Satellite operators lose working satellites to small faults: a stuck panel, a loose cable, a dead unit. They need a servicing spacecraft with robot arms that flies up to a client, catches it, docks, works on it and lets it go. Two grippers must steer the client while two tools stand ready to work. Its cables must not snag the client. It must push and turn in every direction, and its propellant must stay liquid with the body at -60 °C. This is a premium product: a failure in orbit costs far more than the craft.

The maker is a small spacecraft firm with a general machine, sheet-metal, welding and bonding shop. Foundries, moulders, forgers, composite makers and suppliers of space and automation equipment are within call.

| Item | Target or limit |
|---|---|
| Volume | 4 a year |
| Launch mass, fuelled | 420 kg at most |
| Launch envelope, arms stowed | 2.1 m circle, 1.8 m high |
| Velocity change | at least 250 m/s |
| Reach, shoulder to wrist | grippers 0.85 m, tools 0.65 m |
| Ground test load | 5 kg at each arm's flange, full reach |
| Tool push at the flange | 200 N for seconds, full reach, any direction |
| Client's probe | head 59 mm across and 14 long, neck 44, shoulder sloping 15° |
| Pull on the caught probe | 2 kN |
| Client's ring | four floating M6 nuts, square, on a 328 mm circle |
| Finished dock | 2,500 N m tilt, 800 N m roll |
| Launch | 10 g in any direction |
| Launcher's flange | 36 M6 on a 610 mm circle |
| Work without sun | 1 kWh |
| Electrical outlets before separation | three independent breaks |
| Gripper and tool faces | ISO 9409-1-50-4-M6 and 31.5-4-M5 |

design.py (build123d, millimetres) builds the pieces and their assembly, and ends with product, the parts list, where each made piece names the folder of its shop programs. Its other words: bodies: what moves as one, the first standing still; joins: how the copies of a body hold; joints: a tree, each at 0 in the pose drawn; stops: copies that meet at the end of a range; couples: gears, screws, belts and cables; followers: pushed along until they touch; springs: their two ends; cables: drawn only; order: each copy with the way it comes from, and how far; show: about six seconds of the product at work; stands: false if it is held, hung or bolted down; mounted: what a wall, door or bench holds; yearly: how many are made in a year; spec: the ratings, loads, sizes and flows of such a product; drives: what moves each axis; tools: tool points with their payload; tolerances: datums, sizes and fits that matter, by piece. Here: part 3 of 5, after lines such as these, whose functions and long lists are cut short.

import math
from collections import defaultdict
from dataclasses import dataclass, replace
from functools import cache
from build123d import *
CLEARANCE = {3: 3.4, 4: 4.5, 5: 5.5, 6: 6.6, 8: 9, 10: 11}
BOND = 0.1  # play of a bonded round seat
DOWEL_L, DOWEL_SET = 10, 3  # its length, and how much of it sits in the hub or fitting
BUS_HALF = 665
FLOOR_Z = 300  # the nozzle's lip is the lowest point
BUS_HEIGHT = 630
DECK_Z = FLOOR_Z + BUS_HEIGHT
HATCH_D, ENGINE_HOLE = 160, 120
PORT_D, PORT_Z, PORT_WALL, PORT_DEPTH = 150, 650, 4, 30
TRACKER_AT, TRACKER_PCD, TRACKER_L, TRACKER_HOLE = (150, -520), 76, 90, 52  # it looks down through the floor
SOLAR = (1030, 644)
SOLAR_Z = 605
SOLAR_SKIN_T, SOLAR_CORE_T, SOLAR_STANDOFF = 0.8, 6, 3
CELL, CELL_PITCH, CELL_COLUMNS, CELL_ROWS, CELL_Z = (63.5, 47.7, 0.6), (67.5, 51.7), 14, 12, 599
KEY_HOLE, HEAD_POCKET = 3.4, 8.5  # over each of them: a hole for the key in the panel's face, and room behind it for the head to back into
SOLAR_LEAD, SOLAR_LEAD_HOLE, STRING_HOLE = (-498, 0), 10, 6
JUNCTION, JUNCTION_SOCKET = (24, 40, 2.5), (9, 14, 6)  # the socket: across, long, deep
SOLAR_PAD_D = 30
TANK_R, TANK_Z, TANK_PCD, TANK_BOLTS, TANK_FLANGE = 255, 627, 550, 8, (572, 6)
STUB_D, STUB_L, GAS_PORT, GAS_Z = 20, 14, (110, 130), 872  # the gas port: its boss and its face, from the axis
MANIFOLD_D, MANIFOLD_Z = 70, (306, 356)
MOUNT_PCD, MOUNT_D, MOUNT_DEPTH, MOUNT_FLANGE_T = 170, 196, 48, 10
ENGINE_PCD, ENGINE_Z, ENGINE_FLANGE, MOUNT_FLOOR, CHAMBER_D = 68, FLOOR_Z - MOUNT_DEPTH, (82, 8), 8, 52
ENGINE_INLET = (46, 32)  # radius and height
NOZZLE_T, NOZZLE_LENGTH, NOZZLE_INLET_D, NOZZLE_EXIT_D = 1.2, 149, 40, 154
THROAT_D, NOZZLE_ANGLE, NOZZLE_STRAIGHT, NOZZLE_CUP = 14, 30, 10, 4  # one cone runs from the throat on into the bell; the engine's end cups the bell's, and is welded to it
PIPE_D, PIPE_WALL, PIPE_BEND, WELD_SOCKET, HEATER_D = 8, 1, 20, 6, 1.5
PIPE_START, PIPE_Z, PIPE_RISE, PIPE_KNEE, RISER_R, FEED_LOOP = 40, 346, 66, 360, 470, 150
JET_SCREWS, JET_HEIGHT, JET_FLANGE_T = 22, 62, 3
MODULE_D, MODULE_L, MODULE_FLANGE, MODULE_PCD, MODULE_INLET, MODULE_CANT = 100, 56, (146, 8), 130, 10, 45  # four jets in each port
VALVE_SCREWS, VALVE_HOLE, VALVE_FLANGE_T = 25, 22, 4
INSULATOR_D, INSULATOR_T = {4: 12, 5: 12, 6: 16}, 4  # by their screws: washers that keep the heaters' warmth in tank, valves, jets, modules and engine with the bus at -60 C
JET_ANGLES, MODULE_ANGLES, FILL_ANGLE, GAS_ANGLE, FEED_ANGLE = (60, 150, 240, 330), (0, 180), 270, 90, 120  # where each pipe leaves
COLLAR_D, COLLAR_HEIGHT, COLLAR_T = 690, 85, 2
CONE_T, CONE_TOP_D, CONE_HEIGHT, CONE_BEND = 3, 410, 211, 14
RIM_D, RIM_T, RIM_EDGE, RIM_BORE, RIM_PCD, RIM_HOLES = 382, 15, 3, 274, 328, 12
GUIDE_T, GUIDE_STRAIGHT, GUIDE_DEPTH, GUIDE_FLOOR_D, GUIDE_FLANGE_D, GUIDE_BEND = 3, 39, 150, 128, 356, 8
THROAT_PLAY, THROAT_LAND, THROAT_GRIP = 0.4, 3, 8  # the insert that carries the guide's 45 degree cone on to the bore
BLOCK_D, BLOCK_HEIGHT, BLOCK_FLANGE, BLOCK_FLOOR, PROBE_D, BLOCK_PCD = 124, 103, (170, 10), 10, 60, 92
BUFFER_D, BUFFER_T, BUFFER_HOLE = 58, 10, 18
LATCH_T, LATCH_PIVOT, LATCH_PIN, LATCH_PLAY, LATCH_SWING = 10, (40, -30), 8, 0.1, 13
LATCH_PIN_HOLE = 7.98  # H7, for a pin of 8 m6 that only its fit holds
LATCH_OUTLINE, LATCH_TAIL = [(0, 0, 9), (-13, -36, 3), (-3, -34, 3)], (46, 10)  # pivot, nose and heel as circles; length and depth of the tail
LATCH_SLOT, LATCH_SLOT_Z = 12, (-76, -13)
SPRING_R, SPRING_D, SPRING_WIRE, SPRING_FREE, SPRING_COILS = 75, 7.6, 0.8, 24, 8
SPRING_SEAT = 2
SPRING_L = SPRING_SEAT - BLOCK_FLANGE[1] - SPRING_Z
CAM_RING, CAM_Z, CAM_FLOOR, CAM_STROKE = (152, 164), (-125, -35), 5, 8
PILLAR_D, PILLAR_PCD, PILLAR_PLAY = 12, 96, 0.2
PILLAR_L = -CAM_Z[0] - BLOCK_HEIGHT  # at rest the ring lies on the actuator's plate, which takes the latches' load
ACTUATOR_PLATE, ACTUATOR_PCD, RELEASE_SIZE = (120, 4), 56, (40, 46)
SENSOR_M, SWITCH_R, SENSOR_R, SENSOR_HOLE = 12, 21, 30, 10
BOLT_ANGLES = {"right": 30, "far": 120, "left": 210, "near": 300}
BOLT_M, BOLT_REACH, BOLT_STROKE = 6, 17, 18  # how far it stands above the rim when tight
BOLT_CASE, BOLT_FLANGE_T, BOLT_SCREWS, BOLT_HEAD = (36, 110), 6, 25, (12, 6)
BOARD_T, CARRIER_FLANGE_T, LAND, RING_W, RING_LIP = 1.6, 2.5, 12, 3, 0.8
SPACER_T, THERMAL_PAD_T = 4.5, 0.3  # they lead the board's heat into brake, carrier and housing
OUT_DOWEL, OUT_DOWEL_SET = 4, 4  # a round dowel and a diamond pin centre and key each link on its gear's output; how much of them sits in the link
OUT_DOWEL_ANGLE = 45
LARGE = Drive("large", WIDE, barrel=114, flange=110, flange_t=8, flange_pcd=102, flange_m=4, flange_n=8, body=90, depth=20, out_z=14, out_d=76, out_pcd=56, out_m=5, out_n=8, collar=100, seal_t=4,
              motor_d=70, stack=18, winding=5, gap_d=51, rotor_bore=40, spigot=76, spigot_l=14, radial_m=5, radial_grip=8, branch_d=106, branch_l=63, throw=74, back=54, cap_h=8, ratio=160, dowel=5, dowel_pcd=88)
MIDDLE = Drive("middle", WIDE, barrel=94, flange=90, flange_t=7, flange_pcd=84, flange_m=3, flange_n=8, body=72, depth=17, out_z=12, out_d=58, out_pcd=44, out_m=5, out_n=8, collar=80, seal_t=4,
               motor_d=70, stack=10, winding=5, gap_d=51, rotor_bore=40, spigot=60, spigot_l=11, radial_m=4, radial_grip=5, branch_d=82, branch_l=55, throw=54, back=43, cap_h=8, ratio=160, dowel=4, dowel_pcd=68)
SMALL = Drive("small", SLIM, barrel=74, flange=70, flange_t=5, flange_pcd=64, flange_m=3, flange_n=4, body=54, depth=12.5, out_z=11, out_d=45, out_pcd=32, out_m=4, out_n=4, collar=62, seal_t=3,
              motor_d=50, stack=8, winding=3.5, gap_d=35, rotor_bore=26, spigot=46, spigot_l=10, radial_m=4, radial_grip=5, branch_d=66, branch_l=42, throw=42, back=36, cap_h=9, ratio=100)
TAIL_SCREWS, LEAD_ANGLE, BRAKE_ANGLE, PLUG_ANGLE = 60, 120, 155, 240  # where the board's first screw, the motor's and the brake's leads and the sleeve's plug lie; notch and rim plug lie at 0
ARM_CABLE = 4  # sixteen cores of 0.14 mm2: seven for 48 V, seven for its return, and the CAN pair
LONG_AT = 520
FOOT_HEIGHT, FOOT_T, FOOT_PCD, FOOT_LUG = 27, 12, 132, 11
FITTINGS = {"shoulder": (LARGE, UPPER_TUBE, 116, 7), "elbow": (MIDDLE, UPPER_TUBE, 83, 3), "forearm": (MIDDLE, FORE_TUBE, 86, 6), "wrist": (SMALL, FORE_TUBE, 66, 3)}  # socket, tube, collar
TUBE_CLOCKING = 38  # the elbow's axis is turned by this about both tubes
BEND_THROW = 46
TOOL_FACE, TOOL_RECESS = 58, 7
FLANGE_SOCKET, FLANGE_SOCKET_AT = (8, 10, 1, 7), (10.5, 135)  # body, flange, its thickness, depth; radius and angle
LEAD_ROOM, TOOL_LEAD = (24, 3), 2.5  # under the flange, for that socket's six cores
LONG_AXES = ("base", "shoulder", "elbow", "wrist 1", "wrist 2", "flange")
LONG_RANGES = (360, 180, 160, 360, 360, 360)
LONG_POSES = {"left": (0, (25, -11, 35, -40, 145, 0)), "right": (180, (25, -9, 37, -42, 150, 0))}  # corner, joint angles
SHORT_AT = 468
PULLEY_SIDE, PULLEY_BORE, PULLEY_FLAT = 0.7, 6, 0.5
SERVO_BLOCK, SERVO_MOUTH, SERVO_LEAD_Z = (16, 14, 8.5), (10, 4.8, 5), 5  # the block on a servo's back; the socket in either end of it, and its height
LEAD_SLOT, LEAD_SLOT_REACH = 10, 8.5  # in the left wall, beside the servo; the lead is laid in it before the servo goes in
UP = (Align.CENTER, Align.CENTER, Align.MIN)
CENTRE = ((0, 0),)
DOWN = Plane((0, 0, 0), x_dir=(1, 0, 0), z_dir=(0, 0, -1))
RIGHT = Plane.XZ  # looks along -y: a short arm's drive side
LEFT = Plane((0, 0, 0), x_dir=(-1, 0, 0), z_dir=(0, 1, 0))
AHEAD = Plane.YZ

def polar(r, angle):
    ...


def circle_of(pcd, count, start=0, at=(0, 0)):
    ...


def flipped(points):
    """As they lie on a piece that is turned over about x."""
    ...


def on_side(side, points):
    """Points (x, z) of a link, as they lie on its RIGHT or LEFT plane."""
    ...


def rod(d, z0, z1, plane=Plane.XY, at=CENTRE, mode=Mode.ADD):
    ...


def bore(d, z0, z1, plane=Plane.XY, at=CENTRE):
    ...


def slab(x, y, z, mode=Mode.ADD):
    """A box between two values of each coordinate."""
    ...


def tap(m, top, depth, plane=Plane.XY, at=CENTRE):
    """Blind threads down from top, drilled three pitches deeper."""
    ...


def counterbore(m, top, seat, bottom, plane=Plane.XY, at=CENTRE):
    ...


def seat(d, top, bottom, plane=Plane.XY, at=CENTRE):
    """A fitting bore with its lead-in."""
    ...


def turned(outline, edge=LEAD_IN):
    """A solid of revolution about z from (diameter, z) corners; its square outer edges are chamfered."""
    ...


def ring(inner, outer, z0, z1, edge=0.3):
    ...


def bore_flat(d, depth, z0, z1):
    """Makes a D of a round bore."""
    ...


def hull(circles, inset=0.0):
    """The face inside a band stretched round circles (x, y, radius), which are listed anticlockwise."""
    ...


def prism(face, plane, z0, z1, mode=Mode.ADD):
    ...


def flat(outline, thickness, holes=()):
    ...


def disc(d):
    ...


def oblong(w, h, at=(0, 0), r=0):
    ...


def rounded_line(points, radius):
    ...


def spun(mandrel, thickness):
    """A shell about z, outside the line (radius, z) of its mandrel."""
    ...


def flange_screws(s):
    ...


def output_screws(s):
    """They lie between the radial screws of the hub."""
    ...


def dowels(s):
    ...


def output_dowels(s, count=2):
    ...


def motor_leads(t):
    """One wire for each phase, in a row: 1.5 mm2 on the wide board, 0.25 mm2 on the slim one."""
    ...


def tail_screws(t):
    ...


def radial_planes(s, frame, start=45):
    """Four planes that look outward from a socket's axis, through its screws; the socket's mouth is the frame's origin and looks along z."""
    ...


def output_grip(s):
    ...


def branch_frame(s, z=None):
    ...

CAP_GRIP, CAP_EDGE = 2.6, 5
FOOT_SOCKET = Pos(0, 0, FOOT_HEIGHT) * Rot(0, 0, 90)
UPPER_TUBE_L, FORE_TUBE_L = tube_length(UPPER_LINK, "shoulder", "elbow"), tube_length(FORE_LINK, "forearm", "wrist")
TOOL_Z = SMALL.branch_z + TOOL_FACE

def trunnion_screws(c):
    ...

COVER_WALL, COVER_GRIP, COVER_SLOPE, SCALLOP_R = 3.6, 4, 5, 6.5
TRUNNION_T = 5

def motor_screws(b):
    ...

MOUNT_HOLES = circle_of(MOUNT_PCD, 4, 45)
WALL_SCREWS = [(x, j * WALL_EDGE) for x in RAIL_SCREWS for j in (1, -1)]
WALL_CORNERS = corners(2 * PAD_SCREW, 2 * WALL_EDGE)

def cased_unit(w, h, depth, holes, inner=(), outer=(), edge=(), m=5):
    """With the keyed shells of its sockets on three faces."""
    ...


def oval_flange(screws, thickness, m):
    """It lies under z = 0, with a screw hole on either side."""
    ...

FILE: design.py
def make_star_tracker():
    with BuildPart() as tracker:
        add(cased_unit(76, 76, TRACKER_L, [TRACKER_PCD / math.sqrt(2)] * 2, m=6))
        add(turned([(0, -4), (38, -4), (46, -20), (50, -20), (50, 1), (0, 1)]))
    return tracker.part


SOLAR_HOLES, SOLAR_ACCESS = ([(x, y + FLOOR_Z + BUS_HEIGHT / 2 - SOLAR_Z) for x, y in screws] for screws in (WALL_CORNERS, WALL_SCREWS))
STRINGS = [((k - (CELL_COLUMNS - 1) / 2) * CELL_PITCH[0], CELL_Z - SOLAR_Z) for k in range(CELL_COLUMNS)]
STRING_TOPS, STRING_FEET = ([(x, y + way * CELL_PITCH[1] * (CELL_ROWS - 1) / 2) for x, y in STRINGS] for way in (1, -1))
SOLAR_OPENINGS = [(CLEARANCE[4], SOLAR_HOLES), (STRING_HOLE, STRING_TOPS + STRING_FEET)]  # the strings' wires pass under their end cells
JUNCTION_AT = (SOLAR_LEAD[0], SOLAR_LEAD[1] + FLOOR_Z + BUS_HEIGHT / 2 - SOLAR_Z)


def make_solar_skin():
    return flat(oblong(*SOLAR), SOLAR_SKIN_T, [*SOLAR_OPENINGS, (KEY_HOLE, SOLAR_ACCESS)])


def make_solar_back_skin():
    return flat(oblong(*SOLAR), SOLAR_SKIN_T, [*SOLAR_OPENINGS, (HEAD_POCKET, SOLAR_ACCESS)])


def make_solar_core():
    return flat(oblong(*SOLAR), SOLAR_CORE_T, [*SOLAR_OPENINGS, (HEAD_POCKET, SOLAR_ACCESS)])


def make_solar_spacer():
    return ring(CLEARANCE[4], 14, 0, SOLAR_STANDOFF)


def make_solar_pad():
    return flat(disc(SOLAR_PAD_D), SOLAR_STANDOFF)


def make_solar_junction():
    """It lies on the panel's back. Its keyed socket looks through the wall, and is reached with the corner wall beside it off."""
    d, length, depth = JUNCTION_SOCKET
    with BuildPart() as junction:
        prism(oblong(*JUNCTION[:2], r=3), Plane.XY, -JUNCTION[2], 0)
        rod(d, -length, 0)
        bore(d - 2, -length, depth - length)
        bore_flat(d - 2, 1, -length, depth - length)
    return junction.part


def make_cell_string():
    """Glass-covered cells in series, with their welded links. The polyimide film under them and the potting round their wires are left out"""
    with BuildPart() as string:
        with GridLocations(0, CELL_PITCH[1], 1, CELL_ROWS):
            Box(*CELL, align=UP)
        with GridLocations(CELL[0] / 2, 0, 2, 1):
            Box(1.5, CELL_PITCH[1] * (CELL_ROWS - 1), 0.2, align=UP)
    return string.part


# ---------------------------------------------------------------- propulsion
# The tank blows down from 24 to 6 bar. Every wetted joint is a TIG socket weld, and the only seals are the seats of the valves.
# A latch valve in the manifold shuts the tank off from all thrusters, and each thruster has its own valve with two seats in series.
PIPE_BORE = PIPE_D - 2 * PIPE_WALL
OUTLET_Z = MANIFOLD_Z[1] + STUB_L
MODULE_R = BUS_HALF - PORT_DEPTH - PORT_WALL  # the port cup's back, where its washers bear
INLET_Z = FLOOR_Z + JET_HEIGHT - WELD_SOCKET  # where a pipe ends in a service valve; a jet hangs lower by its washers
JET_AT = polar(SHORT_AT * math.sqrt(2), 45 - JET_ANGLES[0])
OUT_TO_KNEE = [(PIPE_START, 0, PIPE_Z), (PIPE_KNEE, 0, PIPE_Z)]
FEED_END = polar(ENGINE_INLET[0], 90 - FEED_ANGLE)
PIPES = {  # their corners: x runs outward from the craft's axis
    "Jet pipe": [*OUT_TO_KNEE, (*JET_AT, PIPE_Z + PIPE_RISE), (*JET_AT, INLET_Z - INSULATOR_T)],
    "Fill pipe": [*OUT_TO_KNEE, (RISER_R, 0, PIPE_Z + PIPE_RISE), (RISER_R, 0, INLET_Z)],
    "Module pipe": [OUT_TO_KNEE[0], (RISER_R, 0, PIPE_Z), (RISER_R, 0, PORT_Z), (MODULE_R - MODULE_L - MODULE_INLET + WELD_SOCKET, 0, PORT_Z)],
    "Feed pipe": [OUT_TO_KNEE[0], (FEED_LOOP, 0, PIPE_Z), (*polar(FEED_LOOP, 90 - FEED_ANGLE), PIPE_Z), (*FEED_END, PIPE_Z),
                  (*FEED_END, ENGINE_Z + ENGINE_INLET[1] - WELD_SOCKET)],  # its loop gives way between tank and engine
    "Gas pipe": [(GAS_PORT[1] + STUB_L - WELD_SOCKET, 0, GAS_Z), (RISER_R, 0, GAS_Z), (RISER_R, 0, INLET_Z)]}
LIQUID_LINES = [*(("Jet pipe", angle) for angle in JET_ANGLES), *(("Module pipe", angle) for angle in MODULE_ANGLES), ("Fill pipe", FILL_ANGLE), ("Feed pipe", FEED_ANGLE)]


def weld_socket(mouth, depth, plane=Plane.XY, at=CENTRE):
    """It takes a pipe's end; the passage goes on to depth."""
    bore(PIPE_D + BOND, mouth, mouth - WELD_SOCKET, plane, at)
    bore(PIPE_BORE, mouth, mouth - depth, plane, at)


def make_pipe(name):
    line = rounded_line(PIPES[name], PIPE_BEND)
    with BuildPart() as pipe:
        with BuildSketch(Plane(PIPES[name][0], z_dir=(1, 0, 0))):
            Circle(PIPE_D / 2)
            Circle(PIPE_BORE / 2, mode=Mode.SUBTRACT)
        sweep(path=line)
    return pipe.part


def make_propellant_tank():
    """Hydrazine lies under its diaphragm and helium above; the diaphragm is left out"""
    outlet, gas, (boss, face) = OUTLET_Z - TANK_Z, GAS_Z - TANK_Z, GAS_PORT
    with BuildPart() as tank:
        Sphere(TANK_R)
        rod(TANK_FLANGE[0], 0, TANK_FLANGE[1])
        rod(36, outlet, 3 - TANK_R)
        rod(30, gas - 30, gas + 14, at=[(0, boss)])
        rod(STUB_D, boss, face, LEFT, [(0, gas)])
        Sphere(TANK_R - 2, mode=Mode.SUBTRACT)
        bore(PIPE_BORE, outlet, 5 - TANK_R)
        bore(PIPE_BORE + 2, gas - 30, gas + 5, at=[(0, boss)])
        bore(PIPE_BORE, boss, face, LEFT, [(0, gas)])
        bore(CLEARANCE[6], 0, TANK_FLANGE[1], at=circle_of(TANK_PCD, TANK_BOLTS))
    return tank.part


def make_tank_stub():
    """The stainless end of a port's transition joint; it comes welded to the tank."""
    with BuildPart() as stub:
        rod(STUB_D, 0, STUB_L)
        weld_socket(STUB_L, STUB_L)
    return stub.part


def make_valve_manifold():
    """The fill pipe joins ahead of its latch valve and filter, the other seven behind them; the valve is drawn open."""
    (low, high), mouth = MANIFOLD_Z, PIPE_START + WELD_SOCKET
    ports = [AHEAD.rotated((0, 0, angle)) for _, angle in LIQUID_LINES]
    with BuildPart() as manifold:
        add(turned([(0, low), (MANIFOLD_D, low), (MANIFOLD_D, high), (PIPE_D, high), (PIPE_D, high + WELD_SOCKET), (0, high + WELD_SOCKET)], 0.3))
        for port in ports:
            rod(PIPE_D + 4, MANIFOLD_D / 2 - 2, mouth, port, [(0, PIPE_Z)])
        bore(MANIFOLD_D / 2, PIPE_Z - 4, PIPE_Z + 4)
        bore(PIPE_BORE, PIPE_Z, high + WELD_SOCKET)
        for port in ports:
            weld_socket(mouth, mouth - MANIFOLD_D / 4 + 1, port, [(0, PIPE_Z)])
    return manifold.part


def make_service_valve():
    """Drawn shut, with its cap on. It touches the floor only through its washers."""
    with BuildPart() as valve:
        add(turned([(0, JET_HEIGHT), (VALVE_HOLE - 2, JET_HEIGHT), (VALVE_HOLE - 2, -10), (14, -10), (14, -14), (18, -14), (18, -28), (0, -28)]))
        with Locations((0, 0, -INSULATOR_T)):
            add(oval_flange(VALVE_SCREWS, VALVE_FLANGE_T, 6))
        weld_socket(JET_HEIGHT, JET_HEIGHT)
    return valve.part


def make_insulating_washer(m):
    return ring(CLEARANCE[m], INSULATOR_D[m], 0, INSULATOR_T, 0)


def make_thruster_mount():
    """It goes on over the engine's chamber when the feed pipe is welded, and touches the floor only through its washers."""
    inner, way, depth = ENGINE_HOLE - 8, CHAMBER_D + 2, MOUNT_DEPTH - INSULATOR_T
    floor = MOUNT_FLOOR - depth
    with BuildPart() as mount:
        add(turned([(inner, 0), (MOUNT_D, 0), (MOUNT_D, -MOUNT_FLANGE_T), (ENGINE_HOLE, -MOUNT_FLANGE_T), (ENGINE_HOLE, -depth), (way, -depth), (way, floor), (inner, floor)]))
        bore(CLEARANCE[6], 0, -MOUNT_FLANGE_T, at=MOUNT_HOLES)
        bore(CLEARANCE[5], -depth, floor, at=ENGINE_SCREWS)
    return mount.part


ENGINE_SCREWS, ENGINE_VALVE_D = circle_of(ENGINE_PCD, 4, 45), 42
NOZZLE_FLARE, NOZZLE_CAP = math.tan(math.radians(NOZZLE_ANGLE)), (10, 6, 7)  # the cap that the spinning lathe clamps: hole, corner radius, height


def make_main_thruster():
    """Valve above its flange, drawn open; catalyst chamber and throat below."""
    (flange, thick), (inlet, mouth), end = ENGINE_FLANGE, ENGINE_INLET, NOZZLE_LENGTH - ENGINE_Z
    top, gallery, throat = MOUNT_FLOOR + thick, mouth - WELD_SOCKET - 5, end + (NOZZLE_INLET_D - THROAT_D) / 2 / NOZZLE_FLARE
    cup = NOZZLE_INLET_D + 2 * NOZZLE_T * math.hypot(1, NOZZLE_FLARE)
    lip = cup + 2 * NOZZLE_CUP * NOZZLE_FLARE
    with BuildPart() as thruster:
        add(turned([(0, MOUNT_DEPTH), (ENGINE_VALVE_D, MOUNT_DEPTH), (ENGINE_VALVE_D, top), (flange, top), (flange, MOUNT_FLOOR), (30, MOUNT_FLOOR), (30, -22), (CHAMBER_D, -26),
                    (CHAMBER_D, throat + 12), (2 * THROAT_D, throat), (lip + 3, end), (lip + 3, end - NOZZLE_CUP), (lip, end - NOZZLE_CUP), (cup, end), (NOZZLE_INLET_D, end),
                    (THROAT_D, throat), (44, throat + 14), (44, -30),
                    (PIPE_BORE + 2, -26), (PIPE_BORE + 2, gallery + 4), (0, gallery + 4)]))
        slab((-7, 7), (10, inlet + 7), (top - 1, mouth))
        weld_socket(mouth, WELD_SOCKET + 1, at=[(0, inlet)])
        bore(PIPE_BORE + 2, gallery - 4, gallery + 4, at=[(0, inlet)])
        bore(PIPE_BORE, 0, inlet, LEFT, [(0, gallery)])
        bore(5, MOUNT_FLOOR, top, at=ENGINE_SCREWS)
    return thruster.part


def nozzle_line():
    """The bell begins at z = 0; the cap before it is cut off after spinning."""
    hole, corner, height = NOZZLE_CAP
    cone = [(NOZZLE_INLET_D / 2 + z * NOZZLE_FLARE, z) for z in (-height, NOZZLE_STRAIGHT)]
    with BuildLine() as bell:
        FilletPolyline((hole / 2, -height), *cone, radius=corner)
        TangentArc(cone[1], (NOZZLE_EXIT_D / 2, NOZZLE_LENGTH), tangent=(NOZZLE_FLARE, 1))
    return bell.wire()


def make_nozzle():
    with BuildPart() as nozzle:
        add(spun(nozzle_line(), NOZZLE_T))
        split(bisect_by=Plane.XY)
    return nozzle.part


def make_attitude_thruster():
    """Its valve is drawn shut. It touches the floor only through its washers."""
    with BuildPart() as jet:
        add(turned([(0, JET_HEIGHT), (20, JET_HEIGHT), (20, -JET_FLANGE_T), (10, -8), (16, -28), (14, -28), (3, -10), (0, -10)]))
        add(oval_flange(JET_SCREWS, JET_FLANGE_T, 4))
        weld_socket(JET_HEIGHT, JET_HEIGHT / 2)
    return jet.part


MODULE_SCREWS, MODULE_FLANGE_Z = circle_of(MODULE_PCD, 4, 45), (-INSULATOR_T, -INSULATOR_T - MODULE_FLANGE[1])


def make_thruster_module():
    """Four jets that lean up, down, forward and back; their valves are drawn shut. With the four under the floor, the two modules push and turn the craft both ways on every axis."""
    flange, (front, back), face, inlet = MODULE_FLANGE[0], MODULE_FLANGE_Z, PORT_WALL + 2, MODULE_L + MODULE_INLET
    with BuildPart() as module:
        add(turned([(0, face), (MODULE_D, face), (MODULE_D, front), (flange, front), (flange, back), (MODULE_D, back), (MODULE_D, -MODULE_L), (16, -MODULE_L), (16, -inlet), (0, -inlet)]))
        with Locations(*[Rot(0, 0, 90 * k) * Pos(14, 0, face) * Rot(0, MODULE_CANT, 0) for k in range(4)]):
            add(turned([(0, -8), (10, -8), (10, 7), (16, 22), (14, 22), (3, 7), (0, 7)], 0))
        weld_socket(inlet, inlet / 2, DOWN)
        bore(5, front, back, at=MODULE_SCREWS)
    return module.part


# ---------------------------------------------------------------- docking unit
BOLT_HOLES = [polar(RIM_PCD / 2, angle) for angle in BOLT_ANGLES.values()]
BOLT_FIXINGS = [p for angle, at in zip(BOLT_ANGLES.values(), BOLT_HOLES) for p in circle_of(2 * BOLT_SCREWS, 2, angle + 90, at)]
RIM_SCREWS = [polar(RIM_PCD / 2, angle) for angle in range(0, 360, 360 // RIM_HOLES) if angle not in BOLT_ANGLES.values()]
RIM_GRIP = CONE_T + GUIDE_T
LATCH_ANGLES = (0, 120, 240)
SENSORS = [polar(SWITCH_R, 60), (0, 0)]  # the switch between two latches, the camera on the axis
SENSOR_LEADS = [polar(SENSOR_R, angle) for angle in (60, -60)]
THROAT_SCREWS = circle_of(BLOCK_PCD, 3, 60)
GUIDE_POCKET = GUIDE_DEPTH - GUIDE_STRAIGHT - (RIM_BORE - GUIDE_FLOOR_D) / 2


def make_collar():
    return ring(COLLAR_D - 2 * COLLAR_T, COLLAR_D, 0, COLLAR_HEIGHT, 0)


def cone_line():
    return rounded_line([(RIM_BORE / 2 + 1, 0), (CONE_TOP_D / 2 - 2, 0), (COLLAR_D / 2 - COLLAR_T, CONE_HEIGHT - CONE_T)], CONE_BEND)


def make_docking_cone():
    """It lies as on its mandrel, top down."""
    with BuildPart() as cone:
        add(spun(cone_line(), CONE_T))
        bore(CLEARANCE[6], -CONE_T, 0, at=flipped(RIM_SCREWS + BOLT_HOLES))
        bore(CLEARANCE[5], -CONE_T, 0, at=flipped(BOLT_FIXINGS))
    return cone.part


def make_cone_rim():
    with BuildPart() as rim:
        rod(RIM_D, 0, RIM_T)
        chamfer(rim.faces().sort_by(Axis.Z)[-1].edges(), RIM_EDGE)
        seat(RIM_BORE, RIM_T, 0)
        bore(6, 0, RIM_T, at=RIM_SCREWS)
        bore(CLEARANCE[BOLT_M], 0, RIM_T, at=BOLT_HOLES)
        tap(5, 0, 9.5, DOWN, flipped(BOLT_FIXINGS))
    return rim.part


BOLT_TIP = RIM_GRIP + RIM_T + BOLT_REACH - BOLT_STROKE
BOLT_NECK = -BOLT_FLANGE_T - BOLT_STROKE  # its head comes up against the case's flange


def make_bolt_drive():
    """It hangs under z = 0. Its gear motor turns the bolt by a spline; the feed nut in its flange is sprung, so that the bolt's head takes the pull."""
    (d, length), (head, height) = BOLT_CASE, BOLT_HEAD
    with BuildPart() as case:
        add(turned([(0, 0), (d, 0), (d, -length), (0, -length)]))
        add(oval_flange(BOLT_SCREWS, BOLT_FLANGE_T, 5))
        bore(BOLT_M, -BOLT_FLANGE_T, 0)
        bore(head + BOND, BOLT_NECK - height, -BOLT_FLANGE_T)
    return case.part


def make_powered_bolt():
    """Drawn back, with its tip 1 under the rim's face."""
    head, height = BOLT_HEAD
    return turned([(0, BOLT_NECK - height), (head, BOLT_NECK - height), (head, BOLT_NECK), (BOLT_M, BOLT_NECK), (BOLT_M, BOLT_TIP), (0, BOLT_TIP)])


def guide_line():
    return rounded_line([(PROBE_D / 2 + 1, 0), (GUIDE_FLOOR_D / 2, 0), (GUIDE_FLOOR_D / 2, GUIDE_POCKET), (RIM_BORE / 2, GUIDE_DEPTH - GUIDE_STRAIGHT),
                         (RIM_BORE / 2, GUIDE_DEPTH), (GUIDE_FLANGE_D / 2, GUIDE_DEPTH)], GUIDE_BEND)


def make_guide_cone():
    with BuildPart() as guide:
        add(spun(guide_line(), GUIDE_T))
        bore(CLEARANCE[6], GUIDE_DEPTH - GUIDE_T, GUIDE_DEPTH, at=RIM_SCREWS + BOLT_HOLES)
        bore(CLEARANCE[5], GUIDE_DEPTH - GUIDE_T, GUIDE_DEPTH, at=BOLT_FIXINGS)
        bore(CLEARANCE[5], -GUIDE_T, 0, at=THROAT_SCREWS)
    return guide.part


def make_guide_throat():
    """It lies in the guide's pocket, a little behind the guide's cone, so that the probe meets no ledge and no screw."""
    outer = GUIDE_FLOOR_D - THROAT_PLAY
    top = THROAT_LAND + (outer - 1 - PROBE_D) / 2
    with BuildPart() as throat:
        add(turned([(PROBE_D, 0), (outer - 2 * GUIDE_BEND, 0), (outer, GUIDE_BEND), (outer, top), (outer - 1, top), (PROBE_D, THROAT_LAND)], 0))
        counterbore(5, top, THROAT_GRIP, 0, at=THROAT_SCREWS)
    return throat.part


PIN_HALF, PIN_NOTCH_TOP = 20, 54


def latch_plane(angle):
    """At a latch's pivot: x outward, y up."""
    return Plane(Rot(0, 0, angle) * Pos(LATCH_PIVOT[0], 0, LATCH_PIVOT[1]) * Rot(90, 0, 0))


def latch_slot():
    low, high = LATCH_SLOT_Z
    return oblong(LATCH_SLOT, high - low, (0, (low + high) / 2), 5.5)


def pin_notch():
    return oblong(32, 16, (8, 0), 7)


def latch_block_blank():
    flange, thick = BLOCK_FLANGE
    return turned([(PROBE_D + 2, 0), (flange, 0), (flange, -thick), (BLOCK_D, -thick), (BLOCK_D, -BLOCK_HEIGHT), (0, -BLOCK_HEIGHT), (0, BLOCK_FLOOR - BLOCK_HEIGHT), (PROBE_D, BLOCK_FLOOR - BLOCK_HEIGHT), (PROBE_D, -6)])


def make_latch_block():
    thick = BLOCK_FLANGE[1]
    with BuildPart() as block:
        add(latch_block_blank())
        for angle in LATCH_ANGLES:
            prism(latch_slot(), AHEAD.rotated((0, 0, angle)), PROBE_D / 2 - 2, BLOCK_D / 2 + 1, Mode.SUBTRACT)
            prism(pin_notch(), latch_plane(angle), PIN_HALF, PIN_NOTCH_TOP, Mode.SUBTRACT)
            bore(LATCH_PIN_HOLE, -PIN_HALF - 1.5, PIN_HALF, latch_plane(angle))
        bore(SPRING_D + 0.6, -thick, SPRING_SEAT - thick, at=circle_of(2 * SPRING_R, 3))
        tap(5, 0, 11, at=THROAT_SCREWS)
        tap(5, BLOCK_HEIGHT, 16, DOWN, circle_of(PILLAR_PCD, 3, 60))
        bore(SENSOR_M, -BLOCK_HEIGHT, BLOCK_FLOOR - BLOCK_HEIGHT, at=SENSORS)
    return block.part


def make_probe_buffer():
    """Silicone sponge: it takes the blow of the probe, and keeps it off the camera."""
    with BuildSketch() as outline:
        Circle(BUFFER_D / 2)
        with Locations(Rot(0, 0, 60) * Pos(SWITCH_R + BUFFER_HOLE / 2, 0)):
            SlotCenterToCenter(BUFFER_HOLE, BUFFER_HOLE, mode=Mode.SUBTRACT)
    return flat(outline.sketch, BUFFER_T, [(BUFFER_HOLE, CENTRE)])


def latch_blank():
    length, depth = LATCH_TAIL
    with BuildSketch() as blank:
        add(hull(LATCH_OUTLINE))
        add(oblong(length, depth, (length / 2, 0), 2))
        fillet([v for v in blank.vertices() if 0 < v.X < length / 3 and abs(abs(v.Y) - depth / 2) < 0.01], 2)
    return blank.sketch


def make_latch():
    """It turns on its pin in vacuum grease."""
    with BuildPart() as latch:
        extrude(Plane.XY.offset(-LATCH_T / 2) * latch_blank(), amount=LATCH_T, dir=(0, 0, 1))
        bore(LATCH_PIN + LATCH_PLAY, -LATCH_T, LATCH_T)
        bore(SPRING_D + 0.6, LATCH_TAIL[1] / 2 - SPRING_SEAT, LATCH_TAIL[1], LEFT, [(LATCH_PIVOT[0] - SPRING_R, 0)])
    return latch.part


def make_latch_spring():
    return ring(SPRING_D - 2 * SPRING_WIRE, SPRING_D, 0, SPRING_L, 0)


def make_release_ring():
    (inner, outer), (low, high) = CAM_RING, CAM_Z
    with BuildPart() as release:
        add(turned([(CLEARANCE[5], low), (outer, low), (outer, high), (inner, high), (inner, low + CAM_FLOOR), (CLEARANCE[5], low + CAM_FLOOR)]))
        bore(PILLAR_D + PILLAR_PLAY, low, low + CAM_FLOOR, at=circle_of(PILLAR_PCD, 3, 60))
        bore(SENSOR_HOLE, low, low + CAM_FLOOR, at=SENSOR_LEADS)
    return release.part


def make_guide_pillar():
    return ring(CLEARANCE[5], PILLAR_D, 0, PILLAR_L)


def make_actuator_plate():
    d, thick = ACTUATOR_PLATE
    with BuildPart() as plate:
        add(flat(disc(d), thick, [(16, CENTRE), (CLEARANCE[5], circle_of(PILLAR_PCD, 3, 60)), (SENSOR_HOLE, SENSOR_LEADS)]))
        with Locations(*[(x, y, thick) for x, y in circle_of(ACTUATOR_PCD, 2)]):
            CounterSinkHole(CLEARANCE[4] / 2, 2.24 * 4 / 2, counter_sink_angle=90)
    return plate.part


ACTUATOR_Z = -BLOCK_HEIGHT - PILLAR_L - ACTUATOR_PLATE[1]


def make_release_actuator():
    with BuildPart() as actuator:
        rod(RELEASE_SIZE[0], -RELEASE_SIZE[1], 0)
        with BuildSketch():
            SlotCenterToCenter(ACTUATOR_PCD, 14)
        extrude(amount=-10)
        bore(10.2, -40.2, 0)
        bore(4, -10, 0, at=circle_of(ACTUATOR_PCD, 2))
    return actuator.part


def make_release_rod():
    top = CAM_Z[0] - ACTUATOR_Z
    with BuildPart() as ram:
        rod(10, -40, top)
        bore(5, top, top - 10)
    return ram.part


def make_seating_switch():
    """The latched probe presses its plunger in by 2.3."""
    tip = BLOCK_FLOOR + BUFFER_T + 1.5
    return turned([(0, -2), (SENSOR_M, -2), (SENSOR_M, BLOCK_FLOOR), (15, BLOCK_FLOOR), (15, BLOCK_FLOOR + 2), (5, BLOCK_FLOOR + 2), (5, tip - 1), (0, tip)])


def make_docking_camera():
    return turned([(0, -2), (SENSOR_M, -2), (SENSOR_M, BLOCK_FLOOR), (15, BLOCK_FLOOR), (15, BLOCK_FLOOR + 3), (9, BLOCK_FLOOR + 3), (6, BLOCK_FLOOR + 1), (0, BLOCK_FLOOR + 1)])


# ---------------------------------------------------------------- where every copy lies, what it moves with, and when it goes in
PLACES, BODIES = defaultdict(list), defaultdict(list, bus=[])
JOINS, JOINTS, STOPS, COUPLES, DRIVES, TOOLS, CABLES, FOLLOWERS, SPRINGS, LOADS = ([] for _ in range(10))
SCREWS = {}
FLIP = Rot(180, 0, 0)
ALONG, AGAINST = (0, 0, 1), (0, 0, -1)


def point(frame, *p):
    return [round(v, 3) for v in (frame * Pos(*p)).position]


def heading(frame, way=ALONG):
    return [round(v, 6) for v in (frame * Pos(*way)).position - frame.position]


def copy_of(piece, frame, body):
    PLACES[piece].append(frame)
    BODIES[body].append(name := f"{piece}-{len(PLACES[piece])}")
    return name


def join(how, first, *others):
    JOINS.extend([other, first, how] for other in others)


class Steps(list):
    """An order of assembly; each way in is given in the frame of what goes in."""

    def bring(self, names, frame, way, travel):
        self.append({"put": list(names), "from": heading(frame, way), "travel": travel})
        return names

    def put(self, piece, frame, body, way=ALONG, travel=120):
        return self.bring([copy_of(piece, frame, body)], frame, way, travel)[0]

    def unit(self, parts, frame, way=ALONG, travel=120):
        return self.bring([copy_of(piece, frame, body) for piece, body in parts], frame, way, travel)

    def each(self, piece, frame, z, at, body, way=ALONG, travel=40):
        return self.bring([copy_of(piece, frame * Pos(x, y, z), body) for x, y in at], frame, way, travel)

    def screws(self, m, length, frame, z, at, body, standard="ISO4762"):
        """Screws whose heads bear at z and look along the frame's z."""
        piece = f"{ {'ISO4762': 'Cap', 'ISO7380': 'Button', 'ISO10642': 'Countersunk'}[standard]} screw M{m}x{length:g}"
        SCREWS[piece] = f"{standard} M{m}x{length:g}"
        return self.each(piece, frame, z, at, body, travel=length + 12)

    def group(self, name, steps, frame, way=ALONG, travel=150):
        self.append({"group": name, "steps": steps})
        self.bring([f"@{name}"], frame, way, travel)


def hinge(name, on, moves, frame, way=ALONG, span=None):
    JOINTS.append({"name": name, "type": "hinge", "on": on, "moves": moves, "at": point(frame, 0, 0, 0), "axis": heading(frame, way), **({"range": list(span)} if span else {})})


def cable(d, path, finish="black rubber", bend=None):
    """A cable through corners (body, frame, x, y, z), each rounded as widely as its legs allow, up to six diameters or the radius given."""
    spots = [(body, (frame * Pos(*p)).position) for body, frame, *p in path]
    legs = [b - a for (_, a), (_, b) in zip(spots, spots[1:])]
    turns = [0, *(math.tan(math.radians(a.get_angle(b)) / 2) for a, b in zip(legs, legs[1:])), 0]
    through = [(*spots[0], legs[0])]
    for k in range(1, len(legs)):
        radius = min(bend or 6 * d, *(legs[i].length / max(turns[i] + turns[i + 1], 1e-9) for i in (k - 1, k)))
        for leg, side in ((legs[k - 1], -1), (legs[k], 1)):
            spot = spots[k][1] + leg.normalized() * side * radius * turns[k]
            if (spot - through[-1][1]).length > 0.5:
                through.append((spots[k][0], spot, leg))
    if (spots[-1][1] - through[-1][1]).length > 0.5:
        through.append((*spots[-1], legs[-1]))
    CABLES.append({"d": d, "finish": finish, "through": [[body, [round(v, 2) for v in p], [round(v, 4) for v in way.normalized()]] for body, p, way in through]})

def cartridge(s, axis, frame, turn, case, out, sense, rating):
    """One drive, built aside. frame is on the link that holds it; turn is how far its output stands turned; sense is 1 if the output turns about the frame's +z, seen from that link, as the joint's angle grows.
    Returns its steps and a function that fits its tail: brake, board, cable sleeve and encoder rings."""
    t, rotor, steps, output_frame = s.tail, f"{axis} rotor", Steps(), frame * Rot(0, 0, turn)
    gear, carrier = f"{s.name} {s.ratio}", steps.put(f"Motor carrier {s.name}", frame, case)
    join("glue", carrier, *steps.each(f"Lead sleeve {t.name}", frame, s.carrier_z, motor_leads(t), case, AGAINST, 20))
    stator, magnets = steps.unit([(f"Stator {s.name}", case), (f"Rotor {s.name}", rotor)], frame)
    shaft = steps.put(f"Rotor shaft {s.name}", frame, rotor)
    outer, inner = steps.unit([(f"Motor bearing {t.bearing} outer ring", case), (f"Motor bearing {t.bearing} inner ring", rotor)], frame * Pos(0, 0, s.carrier_z), AGAINST, 40)
    generator, output = copy_of(f"Wave generator {gear}", frame, rotor), copy_of(f"Gear output {gear}", output_frame, out)
    steps.bring([copy_of(f"Gear housing {gear}", frame, case), generator, output], frame, ALONG, 40)
    join("glue", carrier, stator, outer)
    join("glue", shaft, generator, magnets)
    join("press", shaft, inner)
    hinge(rotor, case, rotor, frame)
    COUPLES.append({"follows": rotor, "drive": axis, "ratio": -s.ratio * sense, "between": [generator, output], "unit": True})
    DRIVES.append({"joint": axis, "by": [stator, magnets], **rating, "brake": True})
    for at in motor_leads(t):
        cable(t.lead_d, [(case, frame, *at, s.stack_z - s.winding / 2), (case, frame, *at, s.board_z)], "red rubber")
    cable(1.5, [(case, frame, *polar(r, BRAKE_ANGLE), z) for r, z in ((t.brake_d / 2, s.brake_z + 5), (t.lead_r, s.brake_z + 1), (t.lead_r, s.board_z))], "red rubber")

    def tail(steps):
        steady, _ = steps.unit([(f"Sleeve bearing {t.name} outer ring", rotor), (f"Sleeve bearing {t.name} inner ring", out)], frame * Pos(0, 0, s.shaft_z), AGAINST, 60)
        brake = s.name if s is MIDDLE else t.name  # the elbow's has weaker springs, and slips before its gear is harmed
        _, brake_disc = steps.unit([(f"Brake body {brake}", case), (f"Brake disc {brake}", rotor)], frame * Pos(0, 0, s.carrier_z), AGAINST, 60)
        join("glue", shaft, steady, brake_disc, steps.put(f"Motor encoder ring {t.name}", frame * Pos(0, 0, s.shaft_z - RING_LIP), rotor, AGAINST, 60))
        steps.put(f"Board spacer {t.name}", frame * Pos(0, 0, s.board_z + THERMAL_PAD_T), case, AGAINST, 60)
        steps.put(f"Thermal pad {t.name}", frame * Pos(0, 0, s.board_z), case, AGAINST, 60)
        steps.put(f"Driver board {t.name}", frame * Pos(0, 0, s.board_z) * FLIP, case, ALONG, 60)
        steps.screws(3, t.screw, frame * FLIP, BOARD_T - s.board_z, tail_screws(t), case)
        join("glue", output, steps.put(f"Cable sleeve {s.name}", output_frame, out, ALONG, 130))  # it cures with its nut tight, so that the bearing carries no thrust
        steps.put(f"Output encoder ring {t.name}", output_frame * Pos(0, 0, s.sleeve_z), out, AGAINST, 60)
        steps.put(f"Sleeve nut {t.name}", output_frame * Pos(0, 0, s.nut_z), out, AGAINST, 60)

    return steps, tail


def mount(steps, s, axis, frame, turn, case, out, sense, rating, closed=True):
    """Screws a cartridge into the housing that is there; a closed one gets its tail beforehand."""
    parts, tail = cartridge(s, axis, frame, turn, case, out, sense, rating)
    if closed:
        tail(parts)
    steps.group(f"{axis} cartridge", parts, frame, ALONG, 130)
    steps.screws(s.flange_m, 4 * math.ceil((s.flange_t + CARRIER_FLANGE_T + 1.5 * s.flange_m) / 4), frame, s.flange_t, flange_screws(s), case)
    return tail


def lip_ring(steps, s, frame, body, housing):
    join("press", housing, steps.put(f"Lip ring {s.name}", frame, body, travel=20))


def dowelled(steps, s, piece, frame, shoulder, body, travel):
    """A hub or fitting, with the dowels that clock it in its socket."""
    name = steps.put(piece, frame, body, travel=travel)
    if s.dowel:
        join("press", name, *steps.each(f"Dowel pin {s.dowel}x{DOWEL_L}", frame, shoulder - DOWEL_SET, dowels(s), body, travel=20))
    return name


def keyed(steps, s, name, frame, face, body):
    """Presses the dowel and the diamond pin into a link's face that goes onto a gear's output; the lands lie square to the line between them."""
    for kind, at in zip(("Dowel", "Diamond"), output_dowels(s)):
        place = frame * Pos(*at, face + OUT_DOWEL_SET - DOWEL_L) * Rot(0, 0, OUT_DOWEL_ANGLE)
        join("press", name, steps.put(f"{kind} pin {OUT_DOWEL}x{DOWEL_L}", place, body, AGAINST, 20))


def bolt_to_output(steps, s, piece, frame, body):
    parts = Steps()
    name = dowelled(parts, s, piece, frame, s.next_z, body, 30)
    keyed(parts, s, name, frame, s.out_z, body)
    steps.group(f"{name} with dowels", parts, frame, travel=30)
    steps.screws(s.out_m, 4 * s.out_m - 4, frame, s.out_z + output_grip(s), output_screws(s), body)


def radial_screws(steps, s, frame, body, start=45):
    for plane in radial_planes(s, frame, start):
        steps.screws(s.radial_m, 4 * s.radial_m - 4, plane.location, s.spigot / 2 + s.radial_grip, CENTRE, body)


def close_with_cap(steps, s, piece, rear, body):
    steps.put(piece, rear * FLIP, body, travel=30)
    steps.screws(3, 8, rear * FLIP, CAP_GRIP, circle_of(s.cap_pcd, 3, 60), body)


def through_sleeve(s, frame, case, out, end=6.5):
    """From the plug on a board's front, round into the sleeve and out through the output."""
    plug = polar(s.tail.plug_r, PLUG_ANGLE)
    return [(case, frame, *plug, s.plug_z), (case, frame, *plug, s.loop_z), (case, frame, 0, 0, s.loop_z), (out, frame, 0, 0, s.out_z + end)]


def rim_r(s):
    return (s.can + ARM_CABLE) / 2 + 0.6


def through_notch(s, frame, case):
    """Along the carrier and the brake, through the board's notch, and over into the plug beside it."""
    t, over = s.tail, max(s.plug_z - 5, s.loop_z + 1)
    return [(case, frame, r, 0, z) for r, z in ((rim_r(s), s.carrier_z - 2), (t.notch_r - 0.6, s.brake_z + 1), (t.notch_r - 0.6, over), (t.plug_r, over), (t.plug_r, s.plug_z))]


def through_branch(s, frame, case):
    """In by a housing's branch, and on to the board."""
    bend = max(s.branch_z, s.carrier_z + 6)
    return [(case, frame, s.branch_l + 20, 0, bend), (case, frame, rim_r(s), 0, bend), *through_notch(s, frame, case)]


# Rated torque is the motor's times the ratio times 0.65, or the gear's largest average torque if that is less. Top speeds hold for a light load.
LONG_RATINGS = {"large": {"rated": 130, "peak": 150, "speed": 180}, "middle": {"rated": 64, "peak": 120, "speed": 180}, "small": {"rated": 14, "peak": 28, "speed": 180}}


def long_arm(side):
    """Returns the arm's steps, and its cable's way from the deck to the first board."""
    corner, q = LONG_POSES[side]
    steps, axis = Steps(), [f"{side} {name}" for name in LONG_AXES]
    link = ["bus", *(f"{name} link" for name in axis)]

    def module(k, s, frame, turn, colour, sense, hub=None):
        """A tee housing with its cartridge, hub and cap; joint k turns about its axis."""
        case, out, parts = link[k + (sense < 0)], link[k + (sense > 0)], Steps()
        housing = parts.put(f"Joint housing {s.name} {colour}", frame, case)
        mount(parts, s, axis[k], frame, turn, case, out, 1, LONG_RATINGS[s.name])
        lip_ring(parts, s, frame, case, housing)
        bolt_to_output(parts, s, hub or f"Hub {s.name}", frame * Rot(0, 0, turn), out)
        close_with_cap(parts, s, f"Cap {s.name} {colour}", frame * Pos(0, 0, s.rear_z), case)
        hinge(axis[k], link[k], link[k + 1], frame, ALONG if sense > 0 else AGAINST, (-LONG_RANGES[k] - q[k], LONG_RANGES[k] - q[k]))
        return parts

    def tube(piece, length, ends, mouth, body, clocking):
        """A link tube with its two fittings, plugged into mouth; returns the frame of its far shoulder."""
        first, second, parts = FITTINGS[ends[0]], FITTINGS[ends[1]], Steps()
        far = mouth * Pos(0, 0, first[3] + length + second[3]) * Rot(0, 0, clocking)
        shell = parts.put(piece, mouth * Pos(0, 0, first[3]), body)
        join("glue", shell, *(dowelled(parts, FITTINGS[end][0], f"{end.capitalize()} tube fitting", frame, 0, body, 40) for end, frame in zip(ends, (mouth * FLIP, far))))
        steps.group(f"{side} {piece.lower()}", parts, mouth, travel=60)
        radial_screws(steps, first[0], mouth, body)
        return far

    foot = Rot(0, 0, corner) * Pos(-LONG_AT, -LONG_AT, DECK_Z)
    steps.put("Foot", foot, "bus", travel=30)
    steps.screws(8, 30, foot, FOOT_T, circle_of(FOOT_PCD, 4), "bus")
    frames, mouth = [], foot * FOOT_SOCKET
    for k, colour in enumerate(("white", "blue")):  # the housing turns, and the output is held
        frames.append(mouth * Rot(0, 0, q[k] + 180 * k) * Pos(0, 0, LARGE.next_z) * FLIP)
        steps.group(f"{axis[k]} module", module(k, LARGE, frames[k], q[k], colour, -1), mouth, travel=60)
        radial_screws(steps, LARGE, mouth, link[k])
        mouth = frames[k] * branch_frame(LARGE) * Rot(0, 0, 180 * (1 - k))
    shoulder = tube("Upper tube", UPPER_TUBE_L, ("shoulder", "elbow"), mouth, link[2], -TUBE_CLOCKING)

    def plugged(k, s, shoulder, turn, colour, hub=None):
        """The housing is held by its branch, and the output turns; returns the frame of its hub's shoulder."""
        frames.append(shoulder * FLIP * branch_frame(s).inverse())
        steps.group(f"{axis[k]} module", module(k, s, frames[k], turn, colour, 1, hub), shoulder, travel=60)
        radial_screws(steps, s, shoulder * FLIP, link[k])
        return frames[k] * Rot(0, 0, turn) * Pos(0, 0, s.next_z)

    bend = plugged(2, MIDDLE, shoulder, 180 + q[2], "white") * FLIP
    steps.put("Elbow bend", bend, link[3], AGAINST, 60)
    radial_screws(steps, MIDDLE, bend, link[3])
    close_with_cap(steps, MIDDLE, "Cap middle blue", bend * Pos(0, 0, -BEND_THROW - MIDDLE.back), link[3])
    shoulder = tube("Forearm tube", FORE_TUBE_L, ("forearm", "wrist"), bend * branch_frame(MIDDLE, -BEND_THROW), link[3], TUBE_CLOCKING)
    shoulder = plugged(3, SMALL, shoulder * Rot(0, 0, 180), q[3], "white")
    shoulder = plugged(4, SMALL, shoulder, q[4], "blue")
    plugged(5, SMALL, shoulder, q[5], "white", "Long arm tool flange")
    flange, tool, floor, socket_at = f"Long arm tool flange-{len(PLACES['Long arm tool flange'])}", frames[5] * Rot(0, 0, q[5]), TOOL_Z - TOOL_RECESS, polar(*FLANGE_SOCKET_AT)
    join("glue", flange, *steps.each("Flange socket", tool, floor, [socket_at], link[6], travel=20))
    TOOLS.append({"on": flange, "at": point(tool, 0, 0, TOOL_Z), "payload_kg": 5})

    sizes = (LARGE, LARGE, MIDDLE, SMALL, SMALL, SMALL)
    cable(ARM_CABLE, through_branch(LARGE, frames[0], link[1])[:0:-1] + through_sleeve(LARGE, frames[1], link[2], link[1])[::-1])
    cable(ARM_CABLE, through_branch(LARGE, frames[1], link[2])[::-1] + through_branch(MIDDLE, frames[2], link[2]))
    cable(ARM_CABLE, through_sleeve(MIDDLE, frames[2], link[2], link[3]) + [(link[3], bend, 0, 0, -BEND_THROW)] + through_branch(SMALL, frames[3], link[3]))
    for k in (3, 4):
        cable(ARM_CABLE, through_sleeve(sizes[k], frames[k], link[k], link[k + 1]) + through_branch(SMALL, frames[k + 1], link[k + 1])[1:])
    cable(TOOL_LEAD, through_sleeve(SMALL, frames[5], link[5], link[6], LEAD_ROOM[1] / 2)
          + [(link[6], tool, *socket_at, z) for z in (SMALL.out_z + LEAD_ROOM[1] / 2, floor - FLANGE_SOCKET[3])], bend=3.5)
    return steps, [(ARM_CABLE, [("bus", foot, 0, 0, 0), *through_sleeve(LARGE, frames[0], link[1], "bus")[::-1]])]


def belt_drive(steps, b, axis, frame, child_frame, parent, child, rating, grip):
    """Gear, motor, pulleys and belt in a right cheek, and the screws that hold the next link on the gear's output."""
    c, s, name = b.cheeks, b.gear, b.name.capitalize()
    gear_in, rotor, motor = f"{axis} input", f"{axis} rotor", frame * Pos(b.centres, 0, 0)
    shaft, output = copy_of(f"{name} gear input", frame, gear_in), copy_of(f"{name} gear output", child_frame * RIGHT.location, child)
    steps.bring([copy_of(f"{name} gear housing", frame, parent), shaft, output], frame, ALONG, 50)
    steps.screws(3, s.flange_t + 5, frame, c.floor + s.flange_t, flange_screws(s), parent)
    steps.screws(s.out_m, 4 * s.out_m - 4, child_frame * LEFT.location, grip - b.out_y, b.out_screws, child)
    steps[-1]["travel"] = 2 * c.rim
    case, spindle = steps.unit([(f"{name} servo case", parent), (f"{name} servo shaft", rotor)], motor, travel=b.motor_l + 30)
    steps.screws(3, 10, frame, c.floor + 4, motor_screws(b), parent)
    pulleys = [steps.put(f"{name} {end} pulley", at * Pos(0, 0, y), body, travel=30) for end, at, y, body in (("gear", frame, b.gear_pulley_y, gear_in), ("motor", motor, b.motor_pulley_y, rotor))]
    belt = copy_of(f"{name} belt", frame * Pos(0, 0, b.motor_pulley_y + PULLEY_SIDE), parent)
    steps.append({"put": [belt], "in_place": "wound"})  # the endless belt is slipped on, and the motor drawn tight in its slots
    join("glue", shaft, pulleys[0])
    join("glue", spindle, pulleys[1])
    hinge(gear_in, parent, gear_in, frame)
    hinge(rotor, parent, rotor, motor)
    COUPLES.append({"follows": gear_in, "drive": axis, "ratio": b.ratio, "between": [shaft, output], "unit": True})
    COUPLES.append({"follows": rotor, "drive": gear_in, "between": pulleys[::-1], "belt": belt})
    DRIVES.append({"joint": axis, "by": [case, spindle], **rating, "brake": True})


def servo_leads(b, frame, body, beside=0):
    """Corners of the lead that comes along a servo, through the slot and round into one socket on its back; and of the one that leaves the other toward the joint."""
    motor, r, z, floor = frame * Pos(b.centres, beside, 0), b.motor_d / 2 + LEAD_SLOT_REACH - 3, b.back_y - SERVO_LEAD_Z, SERVO_BLOCK[0] / 2 - SERVO_MOUTH[2]
    return ([(body, motor, x, 0, y) for x, y in stations] for stations in (((r, 0), (r, z + 3 * ARM_CABLE), (r, z), (floor, z)), ((-floor, z), (-r, z))))


def support_bearing(steps, c, frame, parent, child, housing):
    """Into the link's left side, before the link goes between the cheeks."""
    name = c.name.capitalize()
    outer, inner = steps.unit([(f"{name} bearing outer ring", child), (f"{name} bearing inner ring", parent)], frame * LEFT.offset(c.link - c.bearing[2]).location, travel=30)
    join("glue", housing, outer)
    return inner


def trunnion(steps, c, frame, body, inner):
    # A k5 push fit that can be drawn out again, not a press: the bonded outer ring keeps the bearing in place
    join("press", steps.put(f"{c.name.capitalize()} trunnion", frame * LEFT.location, body, travel=40), inner)
    steps.screws(c.m, 2 * c.m + 2 + 2 * (c.m == 3), frame * LEFT.location, c.floor + TRUNNION_T, trunnion_screws(c), body)


def cover(steps, piece, c, frame, side, body):
    steps.put(piece, frame * side.offset(c.rim).location, body, travel=30)
    steps.screws(3, 10, frame * side.location, c.rim + COVER_GRIP, on_side(side, c.lugs), body)


SHORT_RATINGS = ((97, 200), (97, 200), (50, 100), (14, 30), (7.7, 19), (5, 15))  # the pitch axis has the flat gear that its fork has room for
